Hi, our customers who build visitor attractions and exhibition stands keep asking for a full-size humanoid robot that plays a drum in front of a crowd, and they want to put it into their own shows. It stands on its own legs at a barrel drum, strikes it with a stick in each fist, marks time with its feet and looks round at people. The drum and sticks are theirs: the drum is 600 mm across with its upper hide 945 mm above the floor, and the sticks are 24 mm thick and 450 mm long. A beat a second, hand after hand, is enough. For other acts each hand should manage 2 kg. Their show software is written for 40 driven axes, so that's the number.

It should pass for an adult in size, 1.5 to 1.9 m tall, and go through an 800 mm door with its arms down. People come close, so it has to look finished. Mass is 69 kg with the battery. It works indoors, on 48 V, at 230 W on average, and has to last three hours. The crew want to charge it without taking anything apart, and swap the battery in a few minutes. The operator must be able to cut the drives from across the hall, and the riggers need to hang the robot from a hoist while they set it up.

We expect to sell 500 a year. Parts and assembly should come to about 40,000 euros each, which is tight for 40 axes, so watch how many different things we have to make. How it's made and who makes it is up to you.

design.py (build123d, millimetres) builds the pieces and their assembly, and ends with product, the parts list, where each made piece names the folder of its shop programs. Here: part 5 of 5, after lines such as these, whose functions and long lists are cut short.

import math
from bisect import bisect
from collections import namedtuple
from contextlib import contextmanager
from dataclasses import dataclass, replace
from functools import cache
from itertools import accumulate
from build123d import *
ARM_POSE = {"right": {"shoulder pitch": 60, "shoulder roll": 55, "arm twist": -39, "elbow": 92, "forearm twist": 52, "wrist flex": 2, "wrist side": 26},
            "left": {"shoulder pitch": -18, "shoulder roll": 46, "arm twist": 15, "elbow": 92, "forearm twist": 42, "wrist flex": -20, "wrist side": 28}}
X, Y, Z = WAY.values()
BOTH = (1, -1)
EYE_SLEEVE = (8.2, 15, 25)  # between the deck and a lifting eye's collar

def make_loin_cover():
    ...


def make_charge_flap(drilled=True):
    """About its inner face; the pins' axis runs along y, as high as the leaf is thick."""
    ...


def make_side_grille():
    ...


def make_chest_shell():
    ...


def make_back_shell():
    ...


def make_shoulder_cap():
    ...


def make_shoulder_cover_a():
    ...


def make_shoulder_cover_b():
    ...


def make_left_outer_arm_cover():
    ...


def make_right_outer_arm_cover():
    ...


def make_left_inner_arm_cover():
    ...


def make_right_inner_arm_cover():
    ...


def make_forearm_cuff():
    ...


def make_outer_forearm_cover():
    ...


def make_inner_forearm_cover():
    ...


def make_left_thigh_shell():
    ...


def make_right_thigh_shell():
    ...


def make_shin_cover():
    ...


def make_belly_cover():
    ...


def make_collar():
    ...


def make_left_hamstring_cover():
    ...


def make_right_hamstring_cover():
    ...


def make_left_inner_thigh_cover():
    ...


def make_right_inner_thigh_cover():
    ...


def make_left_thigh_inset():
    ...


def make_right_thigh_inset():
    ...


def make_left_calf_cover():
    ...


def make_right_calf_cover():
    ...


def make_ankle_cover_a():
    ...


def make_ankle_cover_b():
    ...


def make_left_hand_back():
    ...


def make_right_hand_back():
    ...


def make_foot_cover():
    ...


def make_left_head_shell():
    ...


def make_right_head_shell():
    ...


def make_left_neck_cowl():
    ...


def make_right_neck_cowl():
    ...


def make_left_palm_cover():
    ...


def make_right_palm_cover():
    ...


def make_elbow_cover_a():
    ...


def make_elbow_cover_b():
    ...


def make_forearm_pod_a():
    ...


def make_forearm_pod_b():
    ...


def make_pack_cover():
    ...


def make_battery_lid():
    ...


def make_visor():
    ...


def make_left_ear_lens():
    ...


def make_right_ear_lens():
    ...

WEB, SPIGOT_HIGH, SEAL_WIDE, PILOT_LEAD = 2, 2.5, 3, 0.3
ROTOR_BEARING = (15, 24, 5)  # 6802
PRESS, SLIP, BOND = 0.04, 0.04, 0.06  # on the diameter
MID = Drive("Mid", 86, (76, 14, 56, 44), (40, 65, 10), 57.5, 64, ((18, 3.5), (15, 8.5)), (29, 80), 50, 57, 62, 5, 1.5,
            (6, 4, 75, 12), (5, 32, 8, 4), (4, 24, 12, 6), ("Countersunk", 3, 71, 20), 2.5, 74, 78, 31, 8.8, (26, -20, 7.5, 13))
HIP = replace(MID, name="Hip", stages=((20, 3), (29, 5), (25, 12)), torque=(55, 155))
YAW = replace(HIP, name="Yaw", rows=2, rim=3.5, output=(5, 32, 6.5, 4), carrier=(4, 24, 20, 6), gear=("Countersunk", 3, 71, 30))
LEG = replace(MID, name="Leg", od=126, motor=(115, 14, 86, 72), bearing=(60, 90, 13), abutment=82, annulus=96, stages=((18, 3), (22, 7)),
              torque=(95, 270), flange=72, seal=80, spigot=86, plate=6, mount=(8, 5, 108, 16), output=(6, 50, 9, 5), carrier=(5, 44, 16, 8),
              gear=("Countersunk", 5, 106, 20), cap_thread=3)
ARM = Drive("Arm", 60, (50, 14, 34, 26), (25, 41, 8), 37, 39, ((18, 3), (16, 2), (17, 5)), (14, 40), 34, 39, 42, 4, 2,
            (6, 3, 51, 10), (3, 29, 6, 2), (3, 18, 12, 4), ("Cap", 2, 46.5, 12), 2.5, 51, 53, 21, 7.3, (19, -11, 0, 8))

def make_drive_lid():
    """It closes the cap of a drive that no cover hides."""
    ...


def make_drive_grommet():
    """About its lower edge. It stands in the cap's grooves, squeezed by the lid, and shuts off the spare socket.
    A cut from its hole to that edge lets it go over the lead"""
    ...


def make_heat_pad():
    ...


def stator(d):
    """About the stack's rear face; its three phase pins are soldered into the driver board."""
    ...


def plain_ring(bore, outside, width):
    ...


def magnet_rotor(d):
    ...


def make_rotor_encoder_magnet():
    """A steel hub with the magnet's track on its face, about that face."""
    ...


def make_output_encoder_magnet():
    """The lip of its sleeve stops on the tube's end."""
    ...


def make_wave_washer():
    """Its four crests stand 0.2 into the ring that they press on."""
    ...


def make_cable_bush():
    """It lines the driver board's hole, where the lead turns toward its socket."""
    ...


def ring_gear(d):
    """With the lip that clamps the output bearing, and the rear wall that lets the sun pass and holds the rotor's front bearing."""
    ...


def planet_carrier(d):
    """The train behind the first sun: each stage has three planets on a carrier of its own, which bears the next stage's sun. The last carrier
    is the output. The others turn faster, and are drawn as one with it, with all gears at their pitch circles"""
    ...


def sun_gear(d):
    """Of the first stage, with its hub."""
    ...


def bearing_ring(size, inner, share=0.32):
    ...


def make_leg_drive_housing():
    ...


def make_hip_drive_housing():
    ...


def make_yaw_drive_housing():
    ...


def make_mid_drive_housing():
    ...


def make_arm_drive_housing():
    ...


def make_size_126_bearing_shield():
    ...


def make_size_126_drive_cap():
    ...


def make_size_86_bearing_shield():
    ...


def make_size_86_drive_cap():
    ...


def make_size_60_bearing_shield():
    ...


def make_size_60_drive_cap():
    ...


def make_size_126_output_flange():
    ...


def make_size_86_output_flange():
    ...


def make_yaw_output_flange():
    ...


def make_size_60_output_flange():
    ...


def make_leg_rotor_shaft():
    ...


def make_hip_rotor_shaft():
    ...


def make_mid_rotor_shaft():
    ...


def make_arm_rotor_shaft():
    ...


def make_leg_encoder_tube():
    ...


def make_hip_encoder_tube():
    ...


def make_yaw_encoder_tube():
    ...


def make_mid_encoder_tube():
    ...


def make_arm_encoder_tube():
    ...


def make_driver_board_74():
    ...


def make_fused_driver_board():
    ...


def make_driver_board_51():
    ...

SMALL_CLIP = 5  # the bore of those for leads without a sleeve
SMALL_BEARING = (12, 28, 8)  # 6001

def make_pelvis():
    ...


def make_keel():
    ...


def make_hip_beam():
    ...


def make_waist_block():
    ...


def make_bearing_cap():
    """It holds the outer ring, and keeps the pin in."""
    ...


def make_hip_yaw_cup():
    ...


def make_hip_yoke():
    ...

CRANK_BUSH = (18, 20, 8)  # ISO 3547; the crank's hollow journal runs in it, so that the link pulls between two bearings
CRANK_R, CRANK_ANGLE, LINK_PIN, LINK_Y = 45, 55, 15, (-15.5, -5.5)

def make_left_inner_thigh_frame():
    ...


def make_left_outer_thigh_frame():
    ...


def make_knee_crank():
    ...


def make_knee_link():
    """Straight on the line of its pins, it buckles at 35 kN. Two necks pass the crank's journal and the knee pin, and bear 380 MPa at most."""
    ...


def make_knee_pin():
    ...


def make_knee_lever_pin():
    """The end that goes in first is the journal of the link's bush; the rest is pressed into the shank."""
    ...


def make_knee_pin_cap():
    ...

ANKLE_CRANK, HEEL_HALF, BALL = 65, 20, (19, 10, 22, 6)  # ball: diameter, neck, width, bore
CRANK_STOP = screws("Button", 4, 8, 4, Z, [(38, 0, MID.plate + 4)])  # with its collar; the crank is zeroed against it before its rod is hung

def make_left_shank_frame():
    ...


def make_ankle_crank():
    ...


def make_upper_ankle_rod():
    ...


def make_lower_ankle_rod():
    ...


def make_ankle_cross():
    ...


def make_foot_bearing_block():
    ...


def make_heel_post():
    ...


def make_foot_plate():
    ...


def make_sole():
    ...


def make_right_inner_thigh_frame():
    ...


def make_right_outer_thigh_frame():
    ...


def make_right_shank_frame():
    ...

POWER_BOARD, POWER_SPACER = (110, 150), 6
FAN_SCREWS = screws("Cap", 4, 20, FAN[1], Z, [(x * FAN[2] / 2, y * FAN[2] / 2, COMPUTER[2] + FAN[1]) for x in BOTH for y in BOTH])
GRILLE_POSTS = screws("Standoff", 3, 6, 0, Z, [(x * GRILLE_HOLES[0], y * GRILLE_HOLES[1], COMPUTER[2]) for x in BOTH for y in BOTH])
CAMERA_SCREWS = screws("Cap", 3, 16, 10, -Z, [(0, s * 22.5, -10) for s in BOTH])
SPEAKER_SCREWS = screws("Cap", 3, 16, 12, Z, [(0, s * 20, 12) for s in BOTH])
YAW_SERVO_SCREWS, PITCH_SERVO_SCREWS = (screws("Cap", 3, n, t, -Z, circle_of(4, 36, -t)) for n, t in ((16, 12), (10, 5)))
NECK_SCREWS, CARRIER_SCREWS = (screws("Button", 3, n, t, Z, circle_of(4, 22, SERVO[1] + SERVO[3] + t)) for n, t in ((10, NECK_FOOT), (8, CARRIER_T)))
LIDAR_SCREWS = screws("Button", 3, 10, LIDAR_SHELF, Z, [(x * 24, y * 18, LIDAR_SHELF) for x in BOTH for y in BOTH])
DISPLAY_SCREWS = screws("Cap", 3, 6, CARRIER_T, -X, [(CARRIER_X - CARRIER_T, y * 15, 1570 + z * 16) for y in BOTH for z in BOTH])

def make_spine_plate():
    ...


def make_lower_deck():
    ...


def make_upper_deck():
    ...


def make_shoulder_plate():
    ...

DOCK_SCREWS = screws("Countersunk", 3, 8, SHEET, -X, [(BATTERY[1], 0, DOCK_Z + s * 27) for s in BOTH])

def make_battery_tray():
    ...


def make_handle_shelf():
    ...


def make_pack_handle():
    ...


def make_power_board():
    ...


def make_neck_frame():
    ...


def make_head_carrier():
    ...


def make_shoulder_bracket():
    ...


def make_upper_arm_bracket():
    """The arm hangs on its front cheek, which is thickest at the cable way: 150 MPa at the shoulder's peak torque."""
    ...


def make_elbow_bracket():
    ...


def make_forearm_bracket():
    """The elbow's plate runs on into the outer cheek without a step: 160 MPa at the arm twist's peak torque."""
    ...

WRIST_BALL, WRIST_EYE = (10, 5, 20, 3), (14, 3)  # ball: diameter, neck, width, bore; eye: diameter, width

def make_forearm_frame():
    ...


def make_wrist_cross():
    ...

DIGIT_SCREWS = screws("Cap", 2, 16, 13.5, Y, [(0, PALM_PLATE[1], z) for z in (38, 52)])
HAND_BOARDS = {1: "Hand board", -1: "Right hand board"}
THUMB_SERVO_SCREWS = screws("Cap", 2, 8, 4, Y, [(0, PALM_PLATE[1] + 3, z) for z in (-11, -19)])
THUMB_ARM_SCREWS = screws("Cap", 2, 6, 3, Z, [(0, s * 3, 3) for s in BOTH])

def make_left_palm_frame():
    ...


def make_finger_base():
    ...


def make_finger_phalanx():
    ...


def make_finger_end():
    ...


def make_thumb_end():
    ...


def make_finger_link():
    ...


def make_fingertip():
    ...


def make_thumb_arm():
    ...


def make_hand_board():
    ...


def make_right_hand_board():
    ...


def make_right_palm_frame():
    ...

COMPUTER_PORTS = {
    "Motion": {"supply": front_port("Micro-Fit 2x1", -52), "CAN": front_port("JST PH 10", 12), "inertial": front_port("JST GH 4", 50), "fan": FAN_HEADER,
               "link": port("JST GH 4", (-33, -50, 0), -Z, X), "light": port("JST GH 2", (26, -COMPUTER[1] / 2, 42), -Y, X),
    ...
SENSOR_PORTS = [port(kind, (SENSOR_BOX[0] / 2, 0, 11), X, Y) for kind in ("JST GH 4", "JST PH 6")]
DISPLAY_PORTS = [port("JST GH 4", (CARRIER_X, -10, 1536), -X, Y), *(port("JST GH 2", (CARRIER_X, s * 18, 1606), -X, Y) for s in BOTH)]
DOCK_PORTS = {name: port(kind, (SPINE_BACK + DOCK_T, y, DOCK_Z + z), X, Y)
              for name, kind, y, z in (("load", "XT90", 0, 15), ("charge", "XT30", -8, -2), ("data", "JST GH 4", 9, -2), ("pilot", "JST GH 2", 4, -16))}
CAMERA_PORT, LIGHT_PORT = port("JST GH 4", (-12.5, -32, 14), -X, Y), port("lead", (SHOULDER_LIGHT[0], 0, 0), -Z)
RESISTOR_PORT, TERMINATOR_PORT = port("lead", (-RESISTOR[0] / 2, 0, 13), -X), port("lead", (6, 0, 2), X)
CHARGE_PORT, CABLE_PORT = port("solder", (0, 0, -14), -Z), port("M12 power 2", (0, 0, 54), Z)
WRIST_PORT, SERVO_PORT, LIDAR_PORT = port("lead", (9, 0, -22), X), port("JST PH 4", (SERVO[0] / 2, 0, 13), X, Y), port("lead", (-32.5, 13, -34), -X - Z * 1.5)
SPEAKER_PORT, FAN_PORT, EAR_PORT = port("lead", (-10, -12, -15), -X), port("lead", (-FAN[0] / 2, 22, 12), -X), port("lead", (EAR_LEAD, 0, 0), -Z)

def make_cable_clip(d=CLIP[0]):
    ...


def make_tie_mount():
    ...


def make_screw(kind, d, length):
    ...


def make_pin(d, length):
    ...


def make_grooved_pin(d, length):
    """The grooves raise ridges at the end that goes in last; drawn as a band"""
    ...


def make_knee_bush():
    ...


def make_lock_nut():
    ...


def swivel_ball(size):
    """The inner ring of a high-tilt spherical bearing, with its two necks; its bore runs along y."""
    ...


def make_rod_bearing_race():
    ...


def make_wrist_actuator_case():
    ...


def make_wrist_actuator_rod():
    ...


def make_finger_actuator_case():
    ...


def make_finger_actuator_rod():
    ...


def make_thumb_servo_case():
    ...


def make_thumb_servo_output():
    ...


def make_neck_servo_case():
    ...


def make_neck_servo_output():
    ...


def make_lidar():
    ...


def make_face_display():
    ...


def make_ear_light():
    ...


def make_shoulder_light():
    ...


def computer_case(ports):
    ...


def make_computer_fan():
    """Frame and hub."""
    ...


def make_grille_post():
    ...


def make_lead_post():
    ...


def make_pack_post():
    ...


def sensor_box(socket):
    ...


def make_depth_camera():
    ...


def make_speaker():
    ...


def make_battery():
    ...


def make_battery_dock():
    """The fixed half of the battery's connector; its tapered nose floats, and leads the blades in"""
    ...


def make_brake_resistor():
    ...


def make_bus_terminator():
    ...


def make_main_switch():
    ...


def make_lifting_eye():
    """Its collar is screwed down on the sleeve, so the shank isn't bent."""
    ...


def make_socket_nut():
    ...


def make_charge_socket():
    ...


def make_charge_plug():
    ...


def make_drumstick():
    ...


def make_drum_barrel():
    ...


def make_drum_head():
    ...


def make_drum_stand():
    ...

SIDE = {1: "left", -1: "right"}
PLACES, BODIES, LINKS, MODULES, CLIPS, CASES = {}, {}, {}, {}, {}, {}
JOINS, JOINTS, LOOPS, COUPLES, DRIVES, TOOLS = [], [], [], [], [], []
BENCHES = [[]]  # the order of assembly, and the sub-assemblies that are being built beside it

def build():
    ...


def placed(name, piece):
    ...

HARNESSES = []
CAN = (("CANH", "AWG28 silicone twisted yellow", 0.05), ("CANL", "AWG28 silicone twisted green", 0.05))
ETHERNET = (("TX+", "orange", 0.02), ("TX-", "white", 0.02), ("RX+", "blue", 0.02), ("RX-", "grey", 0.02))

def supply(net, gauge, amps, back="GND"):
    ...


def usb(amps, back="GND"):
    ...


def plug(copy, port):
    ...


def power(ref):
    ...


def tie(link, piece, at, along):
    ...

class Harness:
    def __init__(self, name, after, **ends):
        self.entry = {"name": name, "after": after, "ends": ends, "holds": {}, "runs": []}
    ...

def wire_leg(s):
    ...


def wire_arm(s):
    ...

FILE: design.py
def wire_torso(torso):
    neck, head, last = LINKS["neck", 1], LINKS["head", 1], "Lifting eye-1"
    motion, vision = ({name: plug(f"{which} computer-1", port) for name, port in ports.items()} for which, ports in COMPUTER_PORTS.items())
    dock = {name: plug("Battery dock-1", port) for name, port in DOCK_PORTS.items()}
    Harness("Battery lead", last, a=power("J1") | {"after": "Power board-1"}, b=dock["load"]).run(
        "a", *torso.points((80, 0, 1212), (68, 0, 1256), (30, 0, 1256), (12, 0, 1215), (-4, 0, 1188)), "b").wires(
        supply("+BATT", "6 mm2 silicone", 30), pins=(2, 1), to=(2, 1))
    Harness("Battery data lead", last, a=motion["battery"], b=dock["data"]).run("a", Vector(-20, 14, 1160), "b").wires(CAN)
    Harness("Charge lead", "Battery dock-1", a=dock["charge"], b=plug("Charge socket-1", CHARGE_PORT) | {"pitch": 5}).run(
        "a", *torso.points((-26, -10, 1150), (-36, -11, 1075)), "b").wires(supply("CHARGE", 16, 8), pins=(2, 1))
    Harness("Switch lead", "Battery dock-1", a=dock["pilot"], b=plug("Main switch-1", CHARGE_PORT) | {"pitch": 5}).run(
        "a", *torso.points((-36, 10, 1135), (-40, 16, 1075)), "b").wires(supply("PILOT", 26, 0.01, "PILOT_BACK"))
    Harness("Brake lead", last, a=power("J11"), b=plug("Brake resistor-1", RESISTOR_PORT)).run(
        "a", *torso.points((82, 4, 1092), (66, 8, 1076), (-10, 8, 1062), (-28, 2, 1048)), "b").wires(supply("BRAKE", 16, 5, "DUMP"), pins=(2, 1))
    for name, ref, net, ports, s in (("Motion", "J6", "+12V", motion, 1), ("Perception", "J7", "+19V", vision, -1)):
        Harness(f"{name} supply", last, a=power(ref), b=ports["supply"]).run("a", Vector(80, s * 58, 1240), "b").wires(supply(net, 20, 3.5))
        fan = f"Computer fan-{1 + (s < 0)}"
        Harness(f"{name} fan lead", last, a=ports["fan"], b=plug(fan, FAN_PORT)).run("a", "b").wires(supply("FAN", 28, 0.15))
        light = plug(f"Shoulder light-{1 + (s < 0)}", LIGHT_PORT)
        Harness(f"{SIDE[s].title()} light lead", last, a=ports["light"] | {"fitted_in_place": True}, b=light).run(
            "a", Vector(42, s * 77, 1288), Vector(58, s * 100, 1302), Vector(73, s * 120, 1332), "b").wires(supply("+5V", 28, 0.06))
    buses = [(f"{bus}_{net[-1]}", wire, amps) for bus in ("L_LEG", "R_LEG", "L_ARM", "R_ARM", "NECK") for net, wire, amps in CAN]
    Harness("CAN lead", last, a=power("J9"), b=motion["CAN"]).run("a", Vector(72, 60, 1180), "b").wires(buses)
    Harness("Inertial lead", last, a=motion["inertial"], b=plug("Inertial unit-1", SENSOR_PORTS[0])).run(
        "a", *torso.points((58, 74, 1125), (40, 56, 1088)), "b", cover=None).cable(usb(0.1))
    contacts = [(net, f"AWG26 silicone {colour}", 0.01) for net, colour in (("STOP_A", "orange"), ("GND", "black"), ("STOP_B", "violet"), ("GND", "black"))]
    Harness("Stop lead", last, a=power("J10"), b=plug("Stop receiver-1", SENSOR_PORTS[1])).run(
        "a", *torso.points((70, -56, 1150), (54, -64, 1105), (32, -52, 1086)), "b").wires((*supply("RADIO", 26, 0.1), *contacts))
    Harness("Computer link", last, a=motion["link"], b=vision["link"]).run("a", Vector(-30, 0, 1238), "b", cover=None).cable(ETHERNET)
    Harness("Camera lead", last, a=vision["camera"], b=plug("Depth camera-1", CAMERA_PORT)).run(
        "a", *torso.points((62, -68, 1215), (62, -52, 1270), (56, -46, 1296)), "b", cover=None).cable(usb(0.6))
    Harness("Speaker lead", last, a=vision["speaker"], b=plug("Speaker-1", SPEAKER_PORT)).run(
        "a", Vector(52, -86, 1205), CLIPS["speaker"], *torso.points((44, -82, 1287), (52, -40, 1330), (48, -16, 1362)), "b").wires(
        supply("SPK+", 26, 1, "SPK-"))

    loom = Harness("Neck", last, a=power("J8"), net=vision["lidar"], usb=vision["display"], yaw=plug("Neck servo case-1", SERVO_PORT),
                   pitch=plug("Neck servo case-2", SERVO_PORT), lidar=plug("Lidar-1", LIDAR_PORT), face=plug("Face display-1", DISPLAY_PORTS[0]))
    for end in ("a", "net", "usb", "yaw"):
        loom.entry["ends"][end]["fitted_in_place"] = True
    loom.entry["ends"]["yaw"]["after"] = "Neck servo case-1"
    low, nape, top = CLIPS["deck"], tie(neck, "Neck frame", (-41, 11, 1470), Z), CLIPS["neck"]
    loom.run("a", *torso.points((74, 30, 1225), (60, 12, 1266)), low,
             *torso.points((6, -2, 1350), (-2, 0, 1385), (-2, 0, 1420), (-14, 3, 1434), (-31, 12, 1438)), nape,
             *torso.points((-55, 12, 1505), (-57, 8, 1528)), top, *torso.points((-22, -14, 1545), (10, -17, 1552), (50, -12, 1540)), "face", cover="braid")
    loom.run("net", *torso.points((58, -72, 1235), (52, -40, 1262)), low, cover=None)
    loom.run("usb", *torso.points((58, -79, 1208), (66, -70, 1234), (54, -44, 1266)), low, cover=None)
    loom.run(low, *torso.points((36, -4, 1360), (40, 0, 1394)), "yaw").run(nape, "lidar")
    loom.run(top, *torso.points((-26, 8, 1570), (5, 10, 1594), (38, 10, 1578)), "pitch")
    loom.wires((*supply("+12V", 26, 0.5), *CAN), "yaw", "pitch")
    loom.wires((*supply("+12V", 26, 1), *CAN), last="yaw", nets=("NECK", "GND", "NECK_H", "NECK_L"))
    loom.wires(supply("LIDAR", 26, 0.6), last="lidar", pins=(5, 6))
    loom.cable(ETHERNET, "net", "lidar", to=(3, 4, 5, 6)).cable(usb(0.9, "0V"), "usb", "face")
    for k, s in enumerate(BOTH, 1):
        socket = plug("Face display-1", DISPLAY_PORTS[k]) | {"after": last}
        Harness(f"{SIDE[s].title()} ear lead", f"Ear light-{k}", a=socket, b=plug(f"Ear light-{k}", EAR_PORT)).run(
            "a", Vector(40, s * 30, 1610), "b").wires(supply("+5V", 28, 0.1))

    lead = Harness("Charger cable", "Charge plug-1", a=plug("Charge socket-1", CABLE_PORT) | {"drawn": "Charge plug-1"},
                   b={"by": "open", "at": Vector(-420, -420, 5), "out": Vector(1, 2, 0).normalized()})
    lead.run("a", *torso.points((-208, -12, 990), (-218, -22, 800), (-235, -90, 400), (-290, -200, 40)), "b", cover=None)
    lead.cable((("CHARGE", "red", 8), ("GND", "black", 8)), size=("2x1.5 rubber cable", 9))


def wire():
    for s in BOTH:
        wire_leg(s)
        wire_arm(s)
    wire_torso(LINKS["torso", 1])


# ---------------------------------------------------------------- what each piece is
ALLOY, STRONG_ALLOY, SHEET_ALLOY, STEEL, PLASTIC = "aluminium 6061-T6", "aluminium 7075-T6", "aluminium 5052-H32", "alloy steel 42CrMo4", "PC-ABS"
ANODISED, SILVER, WHITE, GREY, BLACK = "#222326 anodised", "#c9ccd2 paint", "#dedee2 paint", "#303236 plastic", "#19191b plastic"
HEAT_SHEET = "silicone"  # filled with ceramic, to conduct heat
DRIVE_SIZES, DRIVE_KINDS = (LEG, MID, ARM), (LEG, HIP, MID, ARM)


def pair(*names):
    return [f"{side} {name}" for name in names for side in ("Left", "Right")]


def halves(*names):
    return [f"{name} {half}" for name in names for half in "AB"]


MADE = {
    (ALLOY, ANODISED): [*(f"{d.name} drive housing" for d in DRIVE_KINDS), *(f"Size {d.od} {n}" for d in DRIVE_SIZES for n in ("bearing shield", "drive cap")),
                        "Yaw drive housing", "Bearing cap", "Keel", "Waist block", "Spine plate", "Lower deck", "Upper deck", "Shoulder plate",
                        "Handle shelf", "Pack handle", "Finger base", "Finger phalanx", "Finger end", "Thumb end"],
    (STRONG_ALLOY, ANODISED): ["Pelvis", "Hip beam", "Hip yaw cup", "Hip yoke", *pair("inner thigh frame", "outer thigh frame", "shank frame"),
                               "Ankle cross", "Foot bearing block", "Heel post", "Foot plate", "Shoulder bracket", "Upper arm bracket", "Elbow bracket",
                               "Forearm bracket", "Forearm frame", *pair("palm frame"), "Thumb arm", "Neck frame",
                               *(f"Size {d.od} output flange" for d in DRIVE_SIZES), "Yaw output flange"],
    (STRONG_ALLOY, "aluminium"): [*(f"{d.name} rotor shaft" for d in DRIVE_KINDS), "Ankle crank", "Upper ankle rod", "Lower ankle rod"],
    (SHEET_ALLOY, "aluminium"): ["Battery tray", "Head carrier"],
    (SHEET_ALLOY, ANODISED): ["Drive lid"],
    (STEEL, "blackened steel"): ["Knee crank", "Knee link", "Knee pin", "Knee pin cap", "Knee lever pin"],
    ("stainless steel 304", "stainless steel"): [*(f"{d.name} encoder tube" for d in DRIVE_KINDS), "Yaw encoder tube", "Finger link"],
    ("phosphor bronze", "bronze"): ["Wrist cross"],
    (PLASTIC, SILVER): ["Chest shell", "Back shell", "Charge flap", "Shoulder cap", *halves("Shoulder cover"), *pair("outer arm cover", "inner arm cover"),
                        "Forearm cuff", "Outer forearm cover", "Inner forearm cover"],
    (PLASTIC, WHITE): [*pair("thigh shell"), "Shin cover"],
    (PLASTIC, GREY): ["Collar", *pair("hamstring cover", "inner thigh cover", "thigh inset", "calf cover", "hand back"), *halves("Ankle cover")],
    (PLASTIC, BLACK): ["Side grille", "Foot cover", *pair("head shell", "neck cowl", "palm cover"), *halves("Elbow cover", "Forearm pod")],
    (PLASTIC + " V0", GREY): ["Pack cover", "Battery lid", "Belly cover", "Loin cover"],
    ("PC", "#07070c glossy plastic"): ["Visor"],
    ("PC", "#12123c glossy plastic"): pair("ear lens"),
    ("rubber", "black rubber"): ["Sole", "Fingertip", "Drive grommet"],
    (HEAT_SHEET, "#8c93a0 plastic"): ["Heat pad"],
    ("FR4", "green"): [f"Driver board {MID.board}", f"Driver board {ARM.board}", "Fused driver board", "Power board", *HAND_BOARDS.values()],
}


def unit(name, material, finish, grams, *threads):
    return {"bought": name, "material": material, "finish": finish, "grams": grams, **({"threads": sum(threads, [])} if threads else {})}


def thread(male, d, pitch, z0, z1):
    return [{"male": male, "d": d, "pitch": pitch, "from": [0, 0, z0], "to": [0, 0, z1]}]

def bought_pieces():
    pieces = {}
    # The windings give rated torque at the joints' top speeds on 48 V: size 126 at 3230 rpm, size 86 at 3670, size 60 at 1200
    for d, winding, wound, magnets, static, rings in (
            (LEG, "3.2 N m at 29 A in the phases, 9 N m peak at 82 A, 0.11 N m/A, 48 V, 3600 rpm unloaded", 660, 200, 24.3, (178, 122)),
            (MID, "1.35 N m at 14 A in the phases, 3.8 N m peak at 40 A, 0.095 N m/A, 48 V, 4200 rpm unloaded", 300, 88, 10.6, (96, 62)),
            (ARM, "0.42 N m at 2.1 A in the phases, 1.3 N m peak at 6.5 A, 0.2 N m/A, 48 V, 2000 rpm unloaded", 145, 33, 3.8, (30, 20))):
        size, motor = f"Size {d.od}", f"frameless torque motor {d.motor[0]} x {d.motor[1]}, bore {d.motor[3]}, {winding}, with phase pins"
        rollers = "crossed roller bearing {} x {} x {}, {} kN static".format(*d.bearing, static)
        pieces[f"{size} stator"] = unit(motor, "laminated silicon steel", "copper", wound)
        pieces[f"{size} magnet rotor"] = unit(motor, "steel ring with neodymium magnets", "nickel", magnets)
        for which, grams in zip(("outer", "inner"), rings):
            pieces[f"{size} roller {which} ring"] = unit(rollers, "bearing steel", "ground steel", grams)
        pieces[f"{size} lip seal"] = unit(f"radial shaft seal {d.flange} x {d.seal} x {SEAL_WIDE} NBR", "rubber NBR", "black rubber", round(d.flange / 15))
    for d, grams in zip((*DRIVE_KINDS, YAW), ((520, 480, 7), (350, 300, 9), (250, 215, 7), (130, 65, 2), (378, 315, 9))):
        name = f"planetary reducer set {d.motor[0]}, {len(d.stages)} stages, {d.ratio:g} to 1, {d.torque[1]} N m peak" + ", for paired bearings" * (d.rows > 1)
        pieces[f"{d.name} ring gear"] = unit(name, "alloy steel", "grey steel", grams[0], d.gear_screws().threads())
        pieces[f"{d.name} planet carrier"] = unit(name, "alloy steel", "bright steel", grams[1], *(bolts.threads() for bolts in d.into_carrier()))
        pieces[f"{d.name} sun gear"] = unit(name, "alloy steel", "bright steel", grams[2])
    wrist = "brushless linear servo actuator 48 V, 180 N, stroke 44, 2 mm lead screw, encoder, CAN, swivel eyes"
    finger = "miniature linear servo actuator 12 V, 190 N, stroke 10.6, planetary gears and screw, CAN"
    thumb, neck = "miniature servo actuator 12 V, 1 N m, CAN", "hollow servo actuator 46, 12 V, 100 to 1, 4 N m, output encoder, CAN"
    computer_threads = FAN_SCREWS.threads(), GRILLE_POSTS.threads()
    pieces |= {
        "Rotor encoder magnet": unit("encoder magnet ring 30 x 24, 28 poles on its face, on a steel hub with bore 13", "steel and bonded neodymium", "nickel", 5),
        "Wave washer": unit("wave spring washer 20 x 23.8 x 0.2 for bearing 6802, 1.5 high when free", "spring steel", "blackened steel", 0.2) | {"flexible": True},
        "Cable bush": unit("flanged cable bush 9 x 11, nylon", "PA6", BLACK, 0.1),
        "Output encoder magnet": unit("encoder ring magnet 14 x 10 x 1.4, diametric, on a lipped sleeve", "neodymium", "nickel", 1),
        "Rod bearing race": unit("spherical plain bearing 6 x 23 x 22, high tilt, PTFE lined", "bearing steel", "bright steel", 7),
        "Rod bearing ball": unit("spherical plain bearing 6 x 23 x 22, high tilt, PTFE lined", "bearing steel", "chrome", 26),
        "Knee link bush": unit("wrapped bush 15 x 17 x 10, PTFE lined", "bronze", "bronze", 4),
        "Crank bush": unit("wrapped bush 18 x 20 x 8, PTFE lined", "bronze", "bronze", 4),
        "Spacer 12x1": unit("shim ring 12 x 17 x 1", "steel", "steel", 1),
        "Spacer 12x3": unit("spacer ring 12 x 17 x 3", "steel", "steel", 3),
        "Knee bush": unit("flanged composite bush 20 x 23 x 11.5, flange 30", "mild steel strip with sintered bronze and PTFE lining", "tin-plated steel", 12),
        "Eye sleeve": unit("aluminium spacer 15 x 8.2 x 25", "aluminium", "aluminium", 8),
        "Lock nut": {"bought": "ISO10511 M3"},
        "Cable clip": unit("cable clamp 6.4, 8 wide, M3, nylon", "PA6", BLACK, 0.5),
        "Small cable clip": unit("cable clamp 5, 8 wide, M3, nylon", "PA6", BLACK, 0.4),
        "Tie mount": unit("self-adhesive cable tie mount 10 x 10", "PA6", BLACK, 0.2),
        "Board spacer": unit("aluminium spacer 6 x 3.2 x 6", "aluminium", "aluminium", 0.3),
        "Grille post": unit("hexagon standoff M3 x 30, male and female", "brass", "nickel", 6, thread(True, 3, 0.5, 0, -6), thread(False, 3, 0.5, 30, 22)),
        "Lead post": unit("hexagon standoff M3 x 40, male and female", "brass", "nickel", 9, thread(True, 3, 0.5, 0, -6), thread(False, 3, 0.5, 40, 32)),
        "Pack post": unit("hexagon standoff M3 x 80, male and female", "brass", "nickel", 17, thread(True, 3, 0.5, 0, -6), thread(False, 3, 0.5, 80, 72)),
        "Wrist actuator case": unit(wrist, "aluminium", ANODISED, 105), "Wrist actuator rod": unit(wrist, "steel", "bright steel", 14),
        "Wrist actuator ball": unit(wrist, "bearing steel", "chrome", 4),
        "Finger actuator case": unit(finger, "aluminium", ANODISED, 21, DIGIT_SCREWS.threads()),
        "Finger actuator rod": unit(finger, "steel", "bright steel", 2),
        "Thumb servo case": unit(thumb, "aluminium", ANODISED, 20, THUMB_SERVO_SCREWS.threads()),
        "Thumb servo output": unit(thumb, "steel", "bright steel", 5, THUMB_ARM_SCREWS.threads()),
        "Neck servo case": unit(neck, "aluminium", ANODISED, 125, PITCH_SERVO_SCREWS.threads()),
        "Neck servo output": unit(neck, "aluminium", "aluminium", 20, CARRIER_SCREWS.threads()),
        "Lidar": unit("3D lidar, 360 degrees, 65 x 65 x 60, 12 V 6.5 W, Ethernet", "aluminium", "#14286e glossy plastic", 265, LIDAR_SCREWS.threads()),
        "Face display": unit("display module 4.3 inch with camera, microphones and two light outputs, USB on a JST GH socket, 4 W", "glass", BLACK, 85,
                             DISPLAY_SCREWS.threads()),
        "Ear light": unit("LED ring 78 x 60, blue, 5 V 0.5 W, with leads", "FR4", "#2838d8 plastic", 7),
        "Motion computer": unit("embedded motion computer, six CAN ports, 12 V 25 W", "aluminium", ANODISED, 900, *computer_threads),
        "Perception computer": unit("embedded vision and speech computer, 19 V 50 W", "aluminium", ANODISED, 1050, *computer_threads),
        "Computer fan": unit("axial fan 60 square, 15 deep, 12 V 1.5 W, 28 m3/h, with leads", "PBT", BLACK, 35),
        "Inertial unit": unit("inertial measurement unit, USB, 5 V 0.5 W", "aluminium", "#d8641e paint", 40),
        "Stop receiver": unit("wireless emergency stop receiver, two contacts, 12 V 1 W", "ABS", "#d8b81e plastic", 30),
        "Depth camera": unit("stereo depth camera 90 x 25 x 25, USB on a JST GH socket, 3 W", "aluminium", BLACK, 75, CAMERA_SCREWS.threads()),
        "Speaker": unit("enclosed loudspeaker 4 ohm 5 W, with leads", "ABS", BLACK, 45, SPEAKER_SCREWS.threads()),
        "Battery": unit("lithium-ion battery 48 V 18 Ah, 860 Wh, 30 A, 60 A for 10 s, with protection, thermistor, 30 A slow fuse, "
                        "CAN, a load switch worked by its pilot contacts, a separate charge port with ideal diode and 10 A fuse, and a blind-mate connector",
                        "ABS V0", BLACK, 6300),
        "Battery dock": unit("floating blind-mate connector, 2 poles 60 A, 2 poles 15 A and 4 signal contacts", "PA66 V0", BLACK, 45, DOCK_SCREWS.threads()),
        "Main switch": unit("latching push-button switch 16, with solder lugs", "stainless steel", "stainless steel", 12, thread(True, 16, 1.5, 0, -14)),
        "Brake resistor": unit("wirewound resistor 2.2 ohm in an aluminium case, size 100, 2000 J in one pulse, with leads", "aluminium", "#b8962e anodised", 115),
        "Bus terminator": unit("CAN terminating resistor 120 ohm, potted, with leads", "PA6", BLACK, 0.5),
        "Shoulder light": unit("LED light strip, curved, 73 x 6, blue, 5 V 0.3 W, with leads", "FR4", "#2838d8 plastic", 2),
        "Stop collar": unit("stainless spacer 12 x 4.3 x 4", "stainless steel", "stainless steel", 3),
        "Lifting eye": unit("long-shank eye bolt M8 x 35 with collar, 140 kg, stainless A2", "stainless steel", "stainless steel", 48,
                            thread(True, 8, 1.25, -2, -35)),
        "Charge socket": unit("M12 power panel socket, 2 poles, 63 V 12 A", "brass", BLACK, 12, thread(True, 16, 1.5, 0, -14), thread(True, 12, 1, 2, 10)),
        "Socket nut": unit("panel nut M16 x 1.5", "brass", "nickel", 3, thread(False, 16, 1.5, 0, 3)),
        "Charge plug": unit("M12 power cable plug, 2 poles, 63 V 12 A", "brass", BLACK, 22, thread(False, 12, 1, 3, 10)),
        "Drumstick": unit("taped drumstick 24 x 450", "beech", "#b8962e paint", 140) | {"prop": True},
        "Drum barrel": unit("barrel drum 600, body", "pine", "#8e141e paint", 7000) | {"prop": True},
        "Drum head": unit("barrel drum 600, hide", "leather", "#c9a36a paint", 500) | {"prop": True},
        "Drum stand": unit("stand for a barrel drum", "pine", "#6e181c paint", 3500) | {"prop": True},
    }
    standard = {"Cap": "ISO4762 M", "Button": "ISO7380 M", "Countersunk": "ISO10642 M", "Tapping": "TAPPING ", "Pin": "ISO2338 "}
    for name in PLACES:
        words = name.split()
        if words[0] in standard:
            pieces[name] = {"bought": standard[words[0]] + words[-1], **({"finish": "blackened steel"} if words[0] == "Button" else {})}
        elif words[0] == "Grooved":
            pieces[name] = unit(f"hinge pin {words[-1]}, grooved at one end", "stainless steel", "bright steel", round(int(words[-1][2:]) / 40, 2))
        elif words[0] == "Bearing" and words[1].isdigit():
            pieces[name] = {"bought": f"BEARING {words[1]}"}
    return pieces


def all_pieces():
    made = {name: {"folder": name.lower().replace(" ", "_"), "material": material, "finish": finish}
            for (material, finish), names in MADE.items() for name in names}
    return made | bought_pieces()


STRIKE = {"right": (72, 52, -110, 69, 35, -3, 28), "left": (35, 52, -51, 69, 13, -24, 28)}
RAISE = {"right": tuple(ARM_POSE["right"].values()), "left": (40, 52, -22, 96, 50, 0, 20)}
STEP = {"hip roll": 6, "hip yaw": 6, "hip pitch": 16, "knee": 42, "ankle pitch": 22, "ankle roll": -8}


def show():
    def beat(striking, lifted, look, nod, seconds):
        move = {"neck yaw": look, "neck pitch": nod}
        for side, pose in ARM_POSE.items():
            move |= {f"{side} {joint}": angle - pose[joint] for joint, angle in zip(pose, (STRIKE if side in striking else RAISE)[side])}
            move |= {f"{side} {joint}": angle * (side == lifted) for joint, angle in STEP.items()}
        return {"move": move, "seconds": seconds}

    beats = [beat(["right"], None, 0, 15, 0.7), beat(["left"], None, 0, 8, 0.6), beat(["right"], "left", -25, 15, 0.7), beat(["left"], None, -25, 0, 0.6),
             beat(["right"], None, 0, 15, 0.6), beat(["left"], "right", 25, 8, 0.7), beat([], None, 25, -12, 0.7), beat(["left", "right"], None, 0, 18, 0.6)]
    return [*beats, {"move": dict.fromkeys(beats[0]["move"], 0), "seconds": 0.8}]


if __name__ == "__main__":
    build()
    assembly = Compound(children=[
        *placed("Leg drive housing", make_leg_drive_housing()),  # Leg drive housing
        *placed("Hip drive housing", make_hip_drive_housing()),  # Hip drive housing
        *placed("Yaw drive housing", make_yaw_drive_housing()),  # Yaw drive housing
        *placed("Mid drive housing", make_mid_drive_housing()),  # Mid drive housing
        *placed("Arm drive housing", make_arm_drive_housing()),  # Arm drive housing
        *placed("Size 126 bearing shield", make_size_126_bearing_shield()),  # Size 126 bearing shield
        *placed("Size 126 drive cap", make_size_126_drive_cap()),  # Size 126 drive cap
        *placed("Size 86 bearing shield", make_size_86_bearing_shield()),  # Size 86 bearing shield
        *placed("Size 86 drive cap", make_size_86_drive_cap()),  # Size 86 drive cap
        *placed("Size 60 bearing shield", make_size_60_bearing_shield()),  # Size 60 bearing shield
        *placed("Size 60 drive cap", make_size_60_drive_cap()),  # Size 60 drive cap
        *placed("Drive lid", make_drive_lid()),  # Drive lid
        *placed("Drive grommet", make_drive_grommet()),  # Drive grommet
        *placed("Heat pad", make_heat_pad()),  # Heat pad
        *placed("Bearing cap", make_bearing_cap()),  # Bearing cap
        *placed("Keel", make_keel()),  # Keel
        *placed("Waist block", make_waist_block()),  # Waist block
        *placed("Spine plate", make_spine_plate()),  # Spine plate
        *placed("Lower deck", make_lower_deck()),  # Lower deck
        *placed("Upper deck", make_upper_deck()),  # Upper deck
        *placed("Shoulder plate", make_shoulder_plate()),  # Shoulder plate
        *placed("Handle shelf", make_handle_shelf()),  # Handle shelf
        *placed("Pack handle", make_pack_handle()),  # Pack handle
        *placed("Finger base", make_finger_base()),  # Finger base
        *placed("Finger phalanx", make_finger_phalanx()),  # Finger phalanx
        *placed("Finger end", make_finger_end()),  # Finger end
        *placed("Thumb end", make_thumb_end()),  # Thumb end
        *placed("Pelvis", make_pelvis()),  # Pelvis
        *placed("Hip beam", make_hip_beam()),  # Hip beam
        *placed("Hip yaw cup", make_hip_yaw_cup()),  # Hip yaw cup
        *placed("Hip yoke", make_hip_yoke()),  # Hip yoke
        *placed("Left inner thigh frame", make_left_inner_thigh_frame()),  # Left inner thigh frame
        *placed("Right inner thigh frame", make_right_inner_thigh_frame()),  # Right inner thigh frame
        *placed("Left outer thigh frame", make_left_outer_thigh_frame()),  # Left outer thigh frame
        *placed("Right outer thigh frame", make_right_outer_thigh_frame()),  # Right outer thigh frame
        *placed("Left shank frame", make_left_shank_frame()),  # Left shank frame
        *placed("Right shank frame", make_right_shank_frame()),  # Right shank frame
        *placed("Ankle cross", make_ankle_cross()),  # Ankle cross
        *placed("Foot bearing block", make_foot_bearing_block()),  # Foot bearing block
        *placed("Heel post", make_heel_post()),  # Heel post
        *placed("Foot plate", make_foot_plate()),  # Foot plate
        *placed("Shoulder bracket", make_shoulder_bracket()),  # Shoulder bracket
        *placed("Upper arm bracket", make_upper_arm_bracket()),  # Upper arm bracket
        *placed("Elbow bracket", make_elbow_bracket()),  # Elbow bracket
        *placed("Forearm bracket", make_forearm_bracket()),  # Forearm bracket
        *placed("Forearm frame", make_forearm_frame()),  # Forearm frame
        *placed("Left palm frame", make_left_palm_frame()),  # Left palm frame
        *placed("Right palm frame", make_right_palm_frame()),  # Right palm frame
        *placed("Thumb arm", make_thumb_arm()),  # Thumb arm
        *placed("Neck frame", make_neck_frame()),  # Neck frame
        *placed("Size 126 output flange", make_size_126_output_flange()),  # Size 126 output flange
        *placed("Size 86 output flange", make_size_86_output_flange()),  # Size 86 output flange
        *placed("Size 60 output flange", make_size_60_output_flange()),  # Size 60 output flange
        *placed("Yaw output flange", make_yaw_output_flange()),  # Yaw output flange
        *placed("Leg rotor shaft", make_leg_rotor_shaft()),  # Leg rotor shaft
        *placed("Hip rotor shaft", make_hip_rotor_shaft()),  # Hip rotor shaft
        *placed("Mid rotor shaft", make_mid_rotor_shaft()),  # Mid rotor shaft
        *placed("Arm rotor shaft", make_arm_rotor_shaft()),  # Arm rotor shaft
        *placed("Ankle crank", make_ankle_crank()),  # Ankle crank
        *placed("Upper ankle rod", make_upper_ankle_rod()),  # Upper ankle rod
        *placed("Lower ankle rod", make_lower_ankle_rod()),  # Lower ankle rod
        *placed("Battery tray", make_battery_tray()),  # Battery tray
        *placed("Head carrier", make_head_carrier()),  # Head carrier
        *placed("Knee crank", make_knee_crank()),  # Knee crank
        *placed("Knee link", make_knee_link()),  # Knee link
        *placed("Knee pin", make_knee_pin()),  # Knee pin
        *placed("Knee pin cap", make_knee_pin_cap()),  # Knee pin cap
        *placed("Knee lever pin", make_knee_lever_pin()),  # Knee lever pin
        *placed("Leg encoder tube", make_leg_encoder_tube()),  # Leg encoder tube
        *placed("Hip encoder tube", make_hip_encoder_tube()),  # Hip encoder tube
        *placed("Yaw encoder tube", make_yaw_encoder_tube()),  # Yaw encoder tube
        *placed("Mid encoder tube", make_mid_encoder_tube()),  # Mid encoder tube
        *placed("Arm encoder tube", make_arm_encoder_tube()),  # Arm encoder tube
        *placed("Finger link", make_finger_link()),  # Finger link
        *placed("Wrist cross", make_wrist_cross()),  # Wrist cross
        *placed("Chest shell", make_chest_shell()),  # Chest shell
        *placed("Back shell", make_back_shell()),  # Back shell
        *placed("Charge flap", make_charge_flap()),  # Charge flap
        *placed("Shoulder cap", make_shoulder_cap()),  # Shoulder cap
        *placed("Shoulder cover A", make_shoulder_cover_a()),  # Shoulder cover A
        *placed("Shoulder cover B", make_shoulder_cover_b()),  # Shoulder cover B
        *placed("Left outer arm cover", make_left_outer_arm_cover()),  # Left outer arm cover
        *placed("Right outer arm cover", make_right_outer_arm_cover()),  # Right outer arm cover
        *placed("Left inner arm cover", make_left_inner_arm_cover()),  # Left inner arm cover
        *placed("Right inner arm cover", make_right_inner_arm_cover()),  # Right inner arm cover
        *placed("Forearm cuff", make_forearm_cuff()),  # Forearm cuff
        *placed("Outer forearm cover", make_outer_forearm_cover()),  # Outer forearm cover
        *placed("Inner forearm cover", make_inner_forearm_cover()),  # Inner forearm cover
        *placed("Left thigh shell", make_left_thigh_shell()),  # Left thigh shell
        *placed("Right thigh shell", make_right_thigh_shell()),  # Right thigh shell
        *placed("Shin cover", make_shin_cover()),  # Shin cover
        *placed("Belly cover", make_belly_cover()),  # Belly cover
        *placed("Loin cover", make_loin_cover()),  # Loin cover
        *placed("Collar", make_collar()),  # Collar
        *placed("Left hamstring cover", make_left_hamstring_cover()),  # Left hamstring cover
        *placed("Right hamstring cover", make_right_hamstring_cover()),  # Right hamstring cover
        *placed("Left inner thigh cover", make_left_inner_thigh_cover()),  # Left inner thigh cover
        *placed("Right inner thigh cover", make_right_inner_thigh_cover()),  # Right inner thigh cover
        *placed("Left thigh inset", make_left_thigh_inset()),  # Left thigh inset
        *placed("Right thigh inset", make_right_thigh_inset()),  # Right thigh inset
        *placed("Left calf cover", make_left_calf_cover()),  # Left calf cover
        *placed("Right calf cover", make_right_calf_cover()),  # Right calf cover
        *placed("Ankle cover A", make_ankle_cover_a()),  # Ankle cover A
        *placed("Ankle cover B", make_ankle_cover_b()),  # Ankle cover B
        *placed("Left hand back", make_left_hand_back()),  # Left hand back
        *placed("Right hand back", make_right_hand_back()),  # Right hand back
        *placed("Side grille", make_side_grille()),  # Side grille
        *placed("Foot cover", make_foot_cover()),  # Foot cover
        *placed("Left head shell", make_left_head_shell()),  # Left head shell
        *placed("Right head shell", make_right_head_shell()),  # Right head shell
        *placed("Left neck cowl", make_left_neck_cowl()),  # Left neck cowl
        *placed("Right neck cowl", make_right_neck_cowl()),  # Right neck cowl
        *placed("Left palm cover", make_left_palm_cover()),  # Left palm cover
        *placed("Right palm cover", make_right_palm_cover()),  # Right palm cover
        *placed("Elbow cover A", make_elbow_cover_a()),  # Elbow cover A
        *placed("Elbow cover B", make_elbow_cover_b()),  # Elbow cover B
        *placed("Forearm pod A", make_forearm_pod_a()),  # Forearm pod A
        *placed("Forearm pod B", make_forearm_pod_b()),  # Forearm pod B
        *placed("Pack cover", make_pack_cover()),  # Pack cover
        *placed("Battery lid", make_battery_lid()),  # Battery lid
        *placed("Visor", make_visor()),  # Visor
        *placed("Left ear lens", make_left_ear_lens()),  # Left ear lens
        *placed("Right ear lens", make_right_ear_lens()),  # Right ear lens
        *placed("Sole", make_sole()),  # Sole
        *placed("Fingertip", make_fingertip()),  # Fingertip
        *placed("Driver board 74", make_driver_board_74()),  # Driver board 74
        *placed("Driver board 51", make_driver_board_51()),  # Driver board 51
        *placed("Fused driver board", make_fused_driver_board()),  # Fused driver board
        *placed("Power board", make_power_board()),  # Power board
        *placed("Hand board", make_hand_board()),  # Hand board
        *placed("Right hand board", make_right_hand_board()),  # Right hand board
        *placed("Cap screw 8x25", make_screw("Cap", 8, 25)),  # Cap screw 8x25
        *placed("Cap screw 6x25", make_screw("Cap", 6, 25)),  # Cap screw 6x25
        *placed("Size 86 roller outer ring", bearing_ring(MID.bearing, False, 0.48)),  # Size 86 roller outer ring
        *placed("Size 86 roller inner ring", bearing_ring(MID.bearing, True, 0.48)),  # Size 86 roller inner ring
        *placed("Size 86 lip seal", plain_ring(MID.flange, MID.seal, SEAL_WIDE)),  # Size 86 lip seal
        *placed("Hip ring gear", ring_gear(HIP)),  # Hip ring gear
        *placed("Hip planet carrier", planet_carrier(HIP)),  # Hip planet carrier
        *placed("Hip sun gear", sun_gear(HIP)),  # Hip sun gear
        *placed("Yaw ring gear", ring_gear(YAW)),  # Yaw ring gear
        *placed("Yaw planet carrier", planet_carrier(YAW)),  # Yaw planet carrier
        *placed("Yaw sun gear", sun_gear(YAW)),  # Yaw sun gear
        *placed("Cap screw 4x16", make_screw("Cap", 4, 16)),  # Cap screw 4x16
        *placed("Bearing 6802 outer ring", bearing_ring(ROTOR_BEARING, False)),  # Bearing 6802 outer ring
        *placed("Bearing 6802 inner ring", bearing_ring(ROTOR_BEARING, True)),  # Bearing 6802 inner ring
        *placed("Size 86 magnet rotor", magnet_rotor(MID)),  # Size 86 magnet rotor
        *placed("Size 86 stator", stator(MID)),  # Size 86 stator
        *placed("Rotor encoder magnet", make_rotor_encoder_magnet()),  # Rotor encoder magnet
        *placed("Wave washer", make_wave_washer()),  # Wave washer
        *placed("Cable bush", make_cable_bush()),  # Cable bush
        *placed("Output encoder magnet", make_output_encoder_magnet()),  # Output encoder magnet
        *placed("Cap screw 2.5x12", make_screw("Cap", 2.5, 12)),  # Cap screw 2.5x12
        *placed("Pin 2x10", make_pin(2, 10)),  # Pin 2x10
        *placed("Pin 4x10", make_pin(4, 10)),  # Pin 4x10
        *placed("Countersunk screw 4x12", make_screw("Countersunk", 4, 12)),  # Countersunk screw 4x12
        *placed("Cap screw 5x12", make_screw("Cap", 5, 12)),  # Cap screw 5x12
        *placed("Cap screw 5x16", make_screw("Cap", 5, 16)),  # Cap screw 5x16
        *placed("Pin 12x30", make_pin(12, 30)),  # Pin 12x30
        *placed("Cap screw 8x20", make_screw("Cap", 8, 20)),  # Cap screw 8x20
        *placed("Bearing 6001 outer ring", bearing_ring(SMALL_BEARING, False)),  # Bearing 6001 outer ring
        *placed("Bearing 6001 inner ring", bearing_ring(SMALL_BEARING, True)),  # Bearing 6001 inner ring
        *placed("Cap screw 2.5x8", make_screw("Cap", 2.5, 8)),  # Cap screw 2.5x8
        *placed("Countersunk screw 5x20", make_screw("Countersunk", 5, 20)),  # Countersunk screw 5x20
        *placed("Cable clip", make_cable_clip()),  # Cable clip
        *placed("Small cable clip", make_cable_clip(SMALL_CLIP)),  # Small cable clip
        *placed("Button screw 3x8", make_screw("Button", 3, 8)),  # Button screw 3x8
        *placed("Size 126 roller outer ring", bearing_ring(LEG.bearing, False, 0.48)),  # Size 126 roller outer ring
        *placed("Size 126 roller inner ring", bearing_ring(LEG.bearing, True, 0.48)),  # Size 126 roller inner ring
        *placed("Size 126 lip seal", plain_ring(LEG.flange, LEG.seal, SEAL_WIDE)),  # Size 126 lip seal
        *placed("Leg ring gear", ring_gear(LEG)),  # Leg ring gear
        *placed("Leg planet carrier", planet_carrier(LEG)),  # Leg planet carrier
        *placed("Leg sun gear", sun_gear(LEG)),  # Leg sun gear
        *placed("Cap screw 5x20", make_screw("Cap", 5, 20)),  # Cap screw 5x20
        *placed("Size 126 magnet rotor", magnet_rotor(LEG)),  # Size 126 magnet rotor
        *placed("Size 126 stator", stator(LEG)),  # Size 126 stator
        *placed("Cap screw 3x12", make_screw("Cap", 3, 12)),  # Cap screw 3x12
        *placed("Pin 5x10", make_pin(5, 10)),  # Pin 5x10
        *placed("Pin 6x16", make_pin(6, 16)),  # Pin 6x16
        *placed("Pin 8x20", make_pin(8, 20)),  # Pin 8x20
        *placed("Pin 10x20", make_pin(10, 20)),  # Pin 10x20
        *placed("Countersunk screw 5x16", make_screw("Countersunk", 5, 16)),  # Countersunk screw 5x16
        *placed("Countersunk screw 6x16", make_screw("Countersunk", 6, 16)),  # Countersunk screw 6x16
        *placed("Mid ring gear", ring_gear(MID)),  # Mid ring gear
        *placed("Mid planet carrier", planet_carrier(MID)),  # Mid planet carrier
        *placed("Mid sun gear", sun_gear(MID)),  # Mid sun gear
        *placed("Countersunk screw 5x12", make_screw("Countersunk", 5, 12)),  # Countersunk screw 5x12
        *placed("Countersunk screw 5x45", make_screw("Countersunk", 5, 45)),  # Countersunk screw 5x45
        *placed("Pin 12x80", make_pin(12, 80)),  # Pin 12x80
        *placed("Spacer 12x1", plain_ring(12.1, 17, 1)),  # Spacer 12x1
        *placed("Countersunk screw 6x20", make_screw("Countersunk", 6, 20)),  # Countersunk screw 6x20
        *placed("Pin 12x50", make_pin(12, 50)),  # Pin 12x50
        *placed("Spacer 12x3", plain_ring(12.1, 17, 3)),  # Spacer 12x3
        *placed("Tapping screw 2.9x13", make_screw("Tapping", 2.9, 13)),  # Tapping screw 2.9x13
        *placed("Knee bush", make_knee_bush()),  # Knee bush
        *placed("Rod bearing race", make_rod_bearing_race()),  # Rod bearing race
        *placed("Rod bearing ball", swivel_ball(BALL)),  # Rod bearing ball
        *placed("Cap screw 6x30", make_screw("Cap", 6, 30)),  # Cap screw 6x30
        *placed("Cap screw 6x35", make_screw("Cap", 6, 35)),  # Cap screw 6x35
        *placed("Knee link bush", plain_ring(LINK_PIN, LINK_PIN + 2 + PRESS, 10)),  # Knee link bush
        *placed("Crank bush", plain_ring(CRANK_BUSH[0], CRANK_BUSH[1] + PRESS, CRANK_BUSH[2])),  # Crank bush
        *placed("Cap screw 6x20", make_screw("Cap", 6, 20)),  # Cap screw 6x20
        *placed("Motion computer", computer_case(COMPUTER_PORTS["Motion"])),  # Motion computer
        *placed("Cap screw 4x10", make_screw("Cap", 4, 10)),  # Cap screw 4x10
        *placed("Cap screw 4x12", make_screw("Cap", 4, 12)),  # Cap screw 4x12
        *placed("Computer fan", make_computer_fan()),  # Computer fan
        *placed("Cap screw 4x20", make_screw("Cap", 4, 20)),  # Cap screw 4x20
        *placed("Grille post", make_grille_post()),  # Grille post
        *placed("Inertial unit", sensor_box(SENSOR_PORTS[0])),  # Inertial unit
        *placed("Cap screw 3x8", make_screw("Cap", 3, 8)),  # Cap screw 3x8
        *placed("Perception computer", computer_case(COMPUTER_PORTS["Perception"])),  # Perception computer
        *placed("Stop receiver", sensor_box(SENSOR_PORTS[1])),  # Stop receiver
        *placed("Tie mount", make_tie_mount()),  # Tie mount
        *placed("Board spacer", plain_ring(3.2, 6, POWER_SPACER)),  # Board spacer
        *placed("Cap screw 3x16", make_screw("Cap", 3, 16)),  # Cap screw 3x16
        *placed("Depth camera", make_depth_camera()),  # Depth camera
        *placed("Speaker", make_speaker()),  # Speaker
        *placed("Neck servo case", make_neck_servo_case()),  # Neck servo case
        *placed("Neck servo output", make_neck_servo_output()),  # Neck servo output
        *placed("Button screw 3x10", make_screw("Button", 3, 10)),  # Button screw 3x10
        *placed("Button screw 4x8", make_screw("Button", 4, 8)),  # Button screw 4x8
        *placed("Lidar", make_lidar()),  # Lidar
        *placed("Cap screw 3x10", make_screw("Cap", 3, 10)),  # Cap screw 3x10
        *placed("Face display", make_face_display()),  # Face display
        *placed("Cap screw 3x6", make_screw("Cap", 3, 6)),  # Cap screw 3x6
        *placed("Size 60 roller outer ring", bearing_ring(ARM.bearing, False, 0.48)),  # Size 60 roller outer ring
        *placed("Size 60 roller inner ring", bearing_ring(ARM.bearing, True, 0.48)),  # Size 60 roller inner ring
        *placed("Size 60 lip seal", plain_ring(ARM.flange, ARM.seal, SEAL_WIDE)),  # Size 60 lip seal
        *placed("Arm ring gear", ring_gear(ARM)),  # Arm ring gear
        *placed("Arm planet carrier", planet_carrier(ARM)),  # Arm planet carrier
        *placed("Arm sun gear", sun_gear(ARM)),  # Arm sun gear
        *placed("Size 60 magnet rotor", magnet_rotor(ARM)),  # Size 60 magnet rotor
        *placed("Size 60 stator", stator(ARM)),  # Size 60 stator
        *placed("Grooved pin 2x10", make_grooved_pin(2, 10)),  # Grooved pin 2x10
        *placed("Countersunk screw 3x10", make_screw("Countersunk", 3, 10)),  # Countersunk screw 3x10
        *placed("Finger actuator case", make_finger_actuator_case()),  # Finger actuator case
        *placed("Finger actuator rod", make_finger_actuator_rod()),  # Finger actuator rod
        *placed("Grooved pin 2x8", make_grooved_pin(2, 8)),  # Grooved pin 2x8
        *placed("Grooved pin 2x16", make_grooved_pin(2, 16)),  # Grooved pin 2x16
        *placed("Cap screw 2x16", make_screw("Cap", 2, 16)),  # Cap screw 2x16
        *placed("Thumb servo case", make_thumb_servo_case()),  # Thumb servo case
        *placed("Thumb servo output", make_thumb_servo_output()),  # Thumb servo output
        *placed("Cap screw 2x8", make_screw("Cap", 2, 8)),  # Cap screw 2x8
        *placed("Cap screw 2x12", make_screw("Cap", 2, 12)),  # Cap screw 2x12
        *placed("Cap screw 2x6", make_screw("Cap", 2, 6)),  # Cap screw 2x6
        *placed("Cap screw 2x5", make_screw("Cap", 2, 5)),  # Cap screw 2x5
        *placed("Countersunk screw 2x6", make_screw("Countersunk", 2, 6)),  # Countersunk screw 2x6
        *placed("Pin 4x24", make_pin(4, 24)),  # Pin 4x24
        *placed("Wrist actuator case", make_wrist_actuator_case()),  # Wrist actuator case
        *placed("Wrist actuator rod", make_wrist_actuator_rod()),  # Wrist actuator rod
        *placed("Wrist actuator ball", swivel_ball(WRIST_BALL)),  # Wrist actuator ball
        *placed("Cap screw 3x25", make_screw("Cap", 3, 25)),  # Cap screw 3x25
        *placed("Button screw 3x6", make_screw("Button", 3, 6)),  # Button screw 3x6
        *placed("Tapping screw 2.9x9.5", make_screw("Tapping", 2.9, 9.5)),  # Tapping screw 2.9x9.5
        *placed("Tapping screw 2.9x38", make_screw("Tapping", 2.9, 38)),  # Tapping screw 2.9x38
        *placed("Tapping screw 2.2x6.5", make_screw("Tapping", 2.2, 6.5)),  # Tapping screw 2.2x6.5
        *placed("Eye sleeve", plain_ring(*EYE_SLEEVE)),  # Eye sleeve
        *placed("Lifting eye", make_lifting_eye()),  # Lifting eye
        *placed("Tapping screw 2.9x16", make_screw("Tapping", 2.9, 16)),  # Tapping screw 2.9x16
        *placed("Pack post", make_pack_post()),  # Pack post
        *placed("Lead post", make_lead_post()),  # Lead post
        *placed("Lock nut", make_lock_nut()),  # Lock nut
        *placed("Countersunk screw 3x8", make_screw("Countersunk", 3, 8)),  # Countersunk screw 3x8
        *placed("Charge socket", make_charge_socket()),  # Charge socket
        *placed("Socket nut", make_socket_nut()),  # Socket nut
        *placed("Charge plug", make_charge_plug()),  # Charge plug
        *placed("Countersunk screw 3x12", make_screw("Countersunk", 3, 12)),  # Countersunk screw 3x12
        *placed("Countersunk screw 3x16", make_screw("Countersunk", 3, 16)),  # Countersunk screw 3x16
        *placed("Countersunk screw 3x20", make_screw("Countersunk", 3, 20)),  # Countersunk screw 3x20
        *placed("Countersunk screw 3x30", make_screw("Countersunk", 3, 30)),  # Countersunk screw 3x30
        *placed("Battery", make_battery()),  # Battery
        *placed("Battery dock", make_battery_dock()),  # Battery dock
        *placed("Main switch", make_main_switch()),  # Main switch
        *placed("Brake resistor", make_brake_resistor()),  # Brake resistor
        *placed("Bus terminator", make_bus_terminator()),  # Bus terminator
        *placed("Shoulder light", make_shoulder_light()),  # Shoulder light
        *placed("Stop collar", plain_ring(4.3, 12, CRANK_STOP.grip)),  # Stop collar
        *placed("Cap screw 5x110", make_screw("Cap", 5, 110)),  # Cap screw 5x110
        *placed("Button screw 3x5", make_screw("Button", 3, 5)),  # Button screw 3x5
        *placed("Ear light", make_ear_light()),  # Ear light
        *placed("Drumstick", make_drumstick()),  # Drumstick
        *placed("Drum stand", make_drum_stand()),  # Drum stand
        *placed("Drum barrel", make_drum_barrel()),  # Drum barrel
        *placed("Drum head", make_drum_head()),  # Drum head
    ])

    product = {
        "name": "Drumming humanoid robot",
        "yearly": 500,
        "pieces": all_pieces(),
        "bodies": BODIES, "joins": JOINS, "joints": JOINTS, "loops": LOOPS, "couples": COUPLES,
        "drives": DRIVES, "tools": TOOLS, "balances": True,
        "order": BENCHES[0], "harnesses": HARNESSES,
        "beside": ["Drum stand-1", "Drum barrel-1", "Drum head-1", "Drum head-2"],
        "show": show(),
        "spec": {"grams": 69000, "volts": 48, "watts": 230, "run_hours": 3},
    }
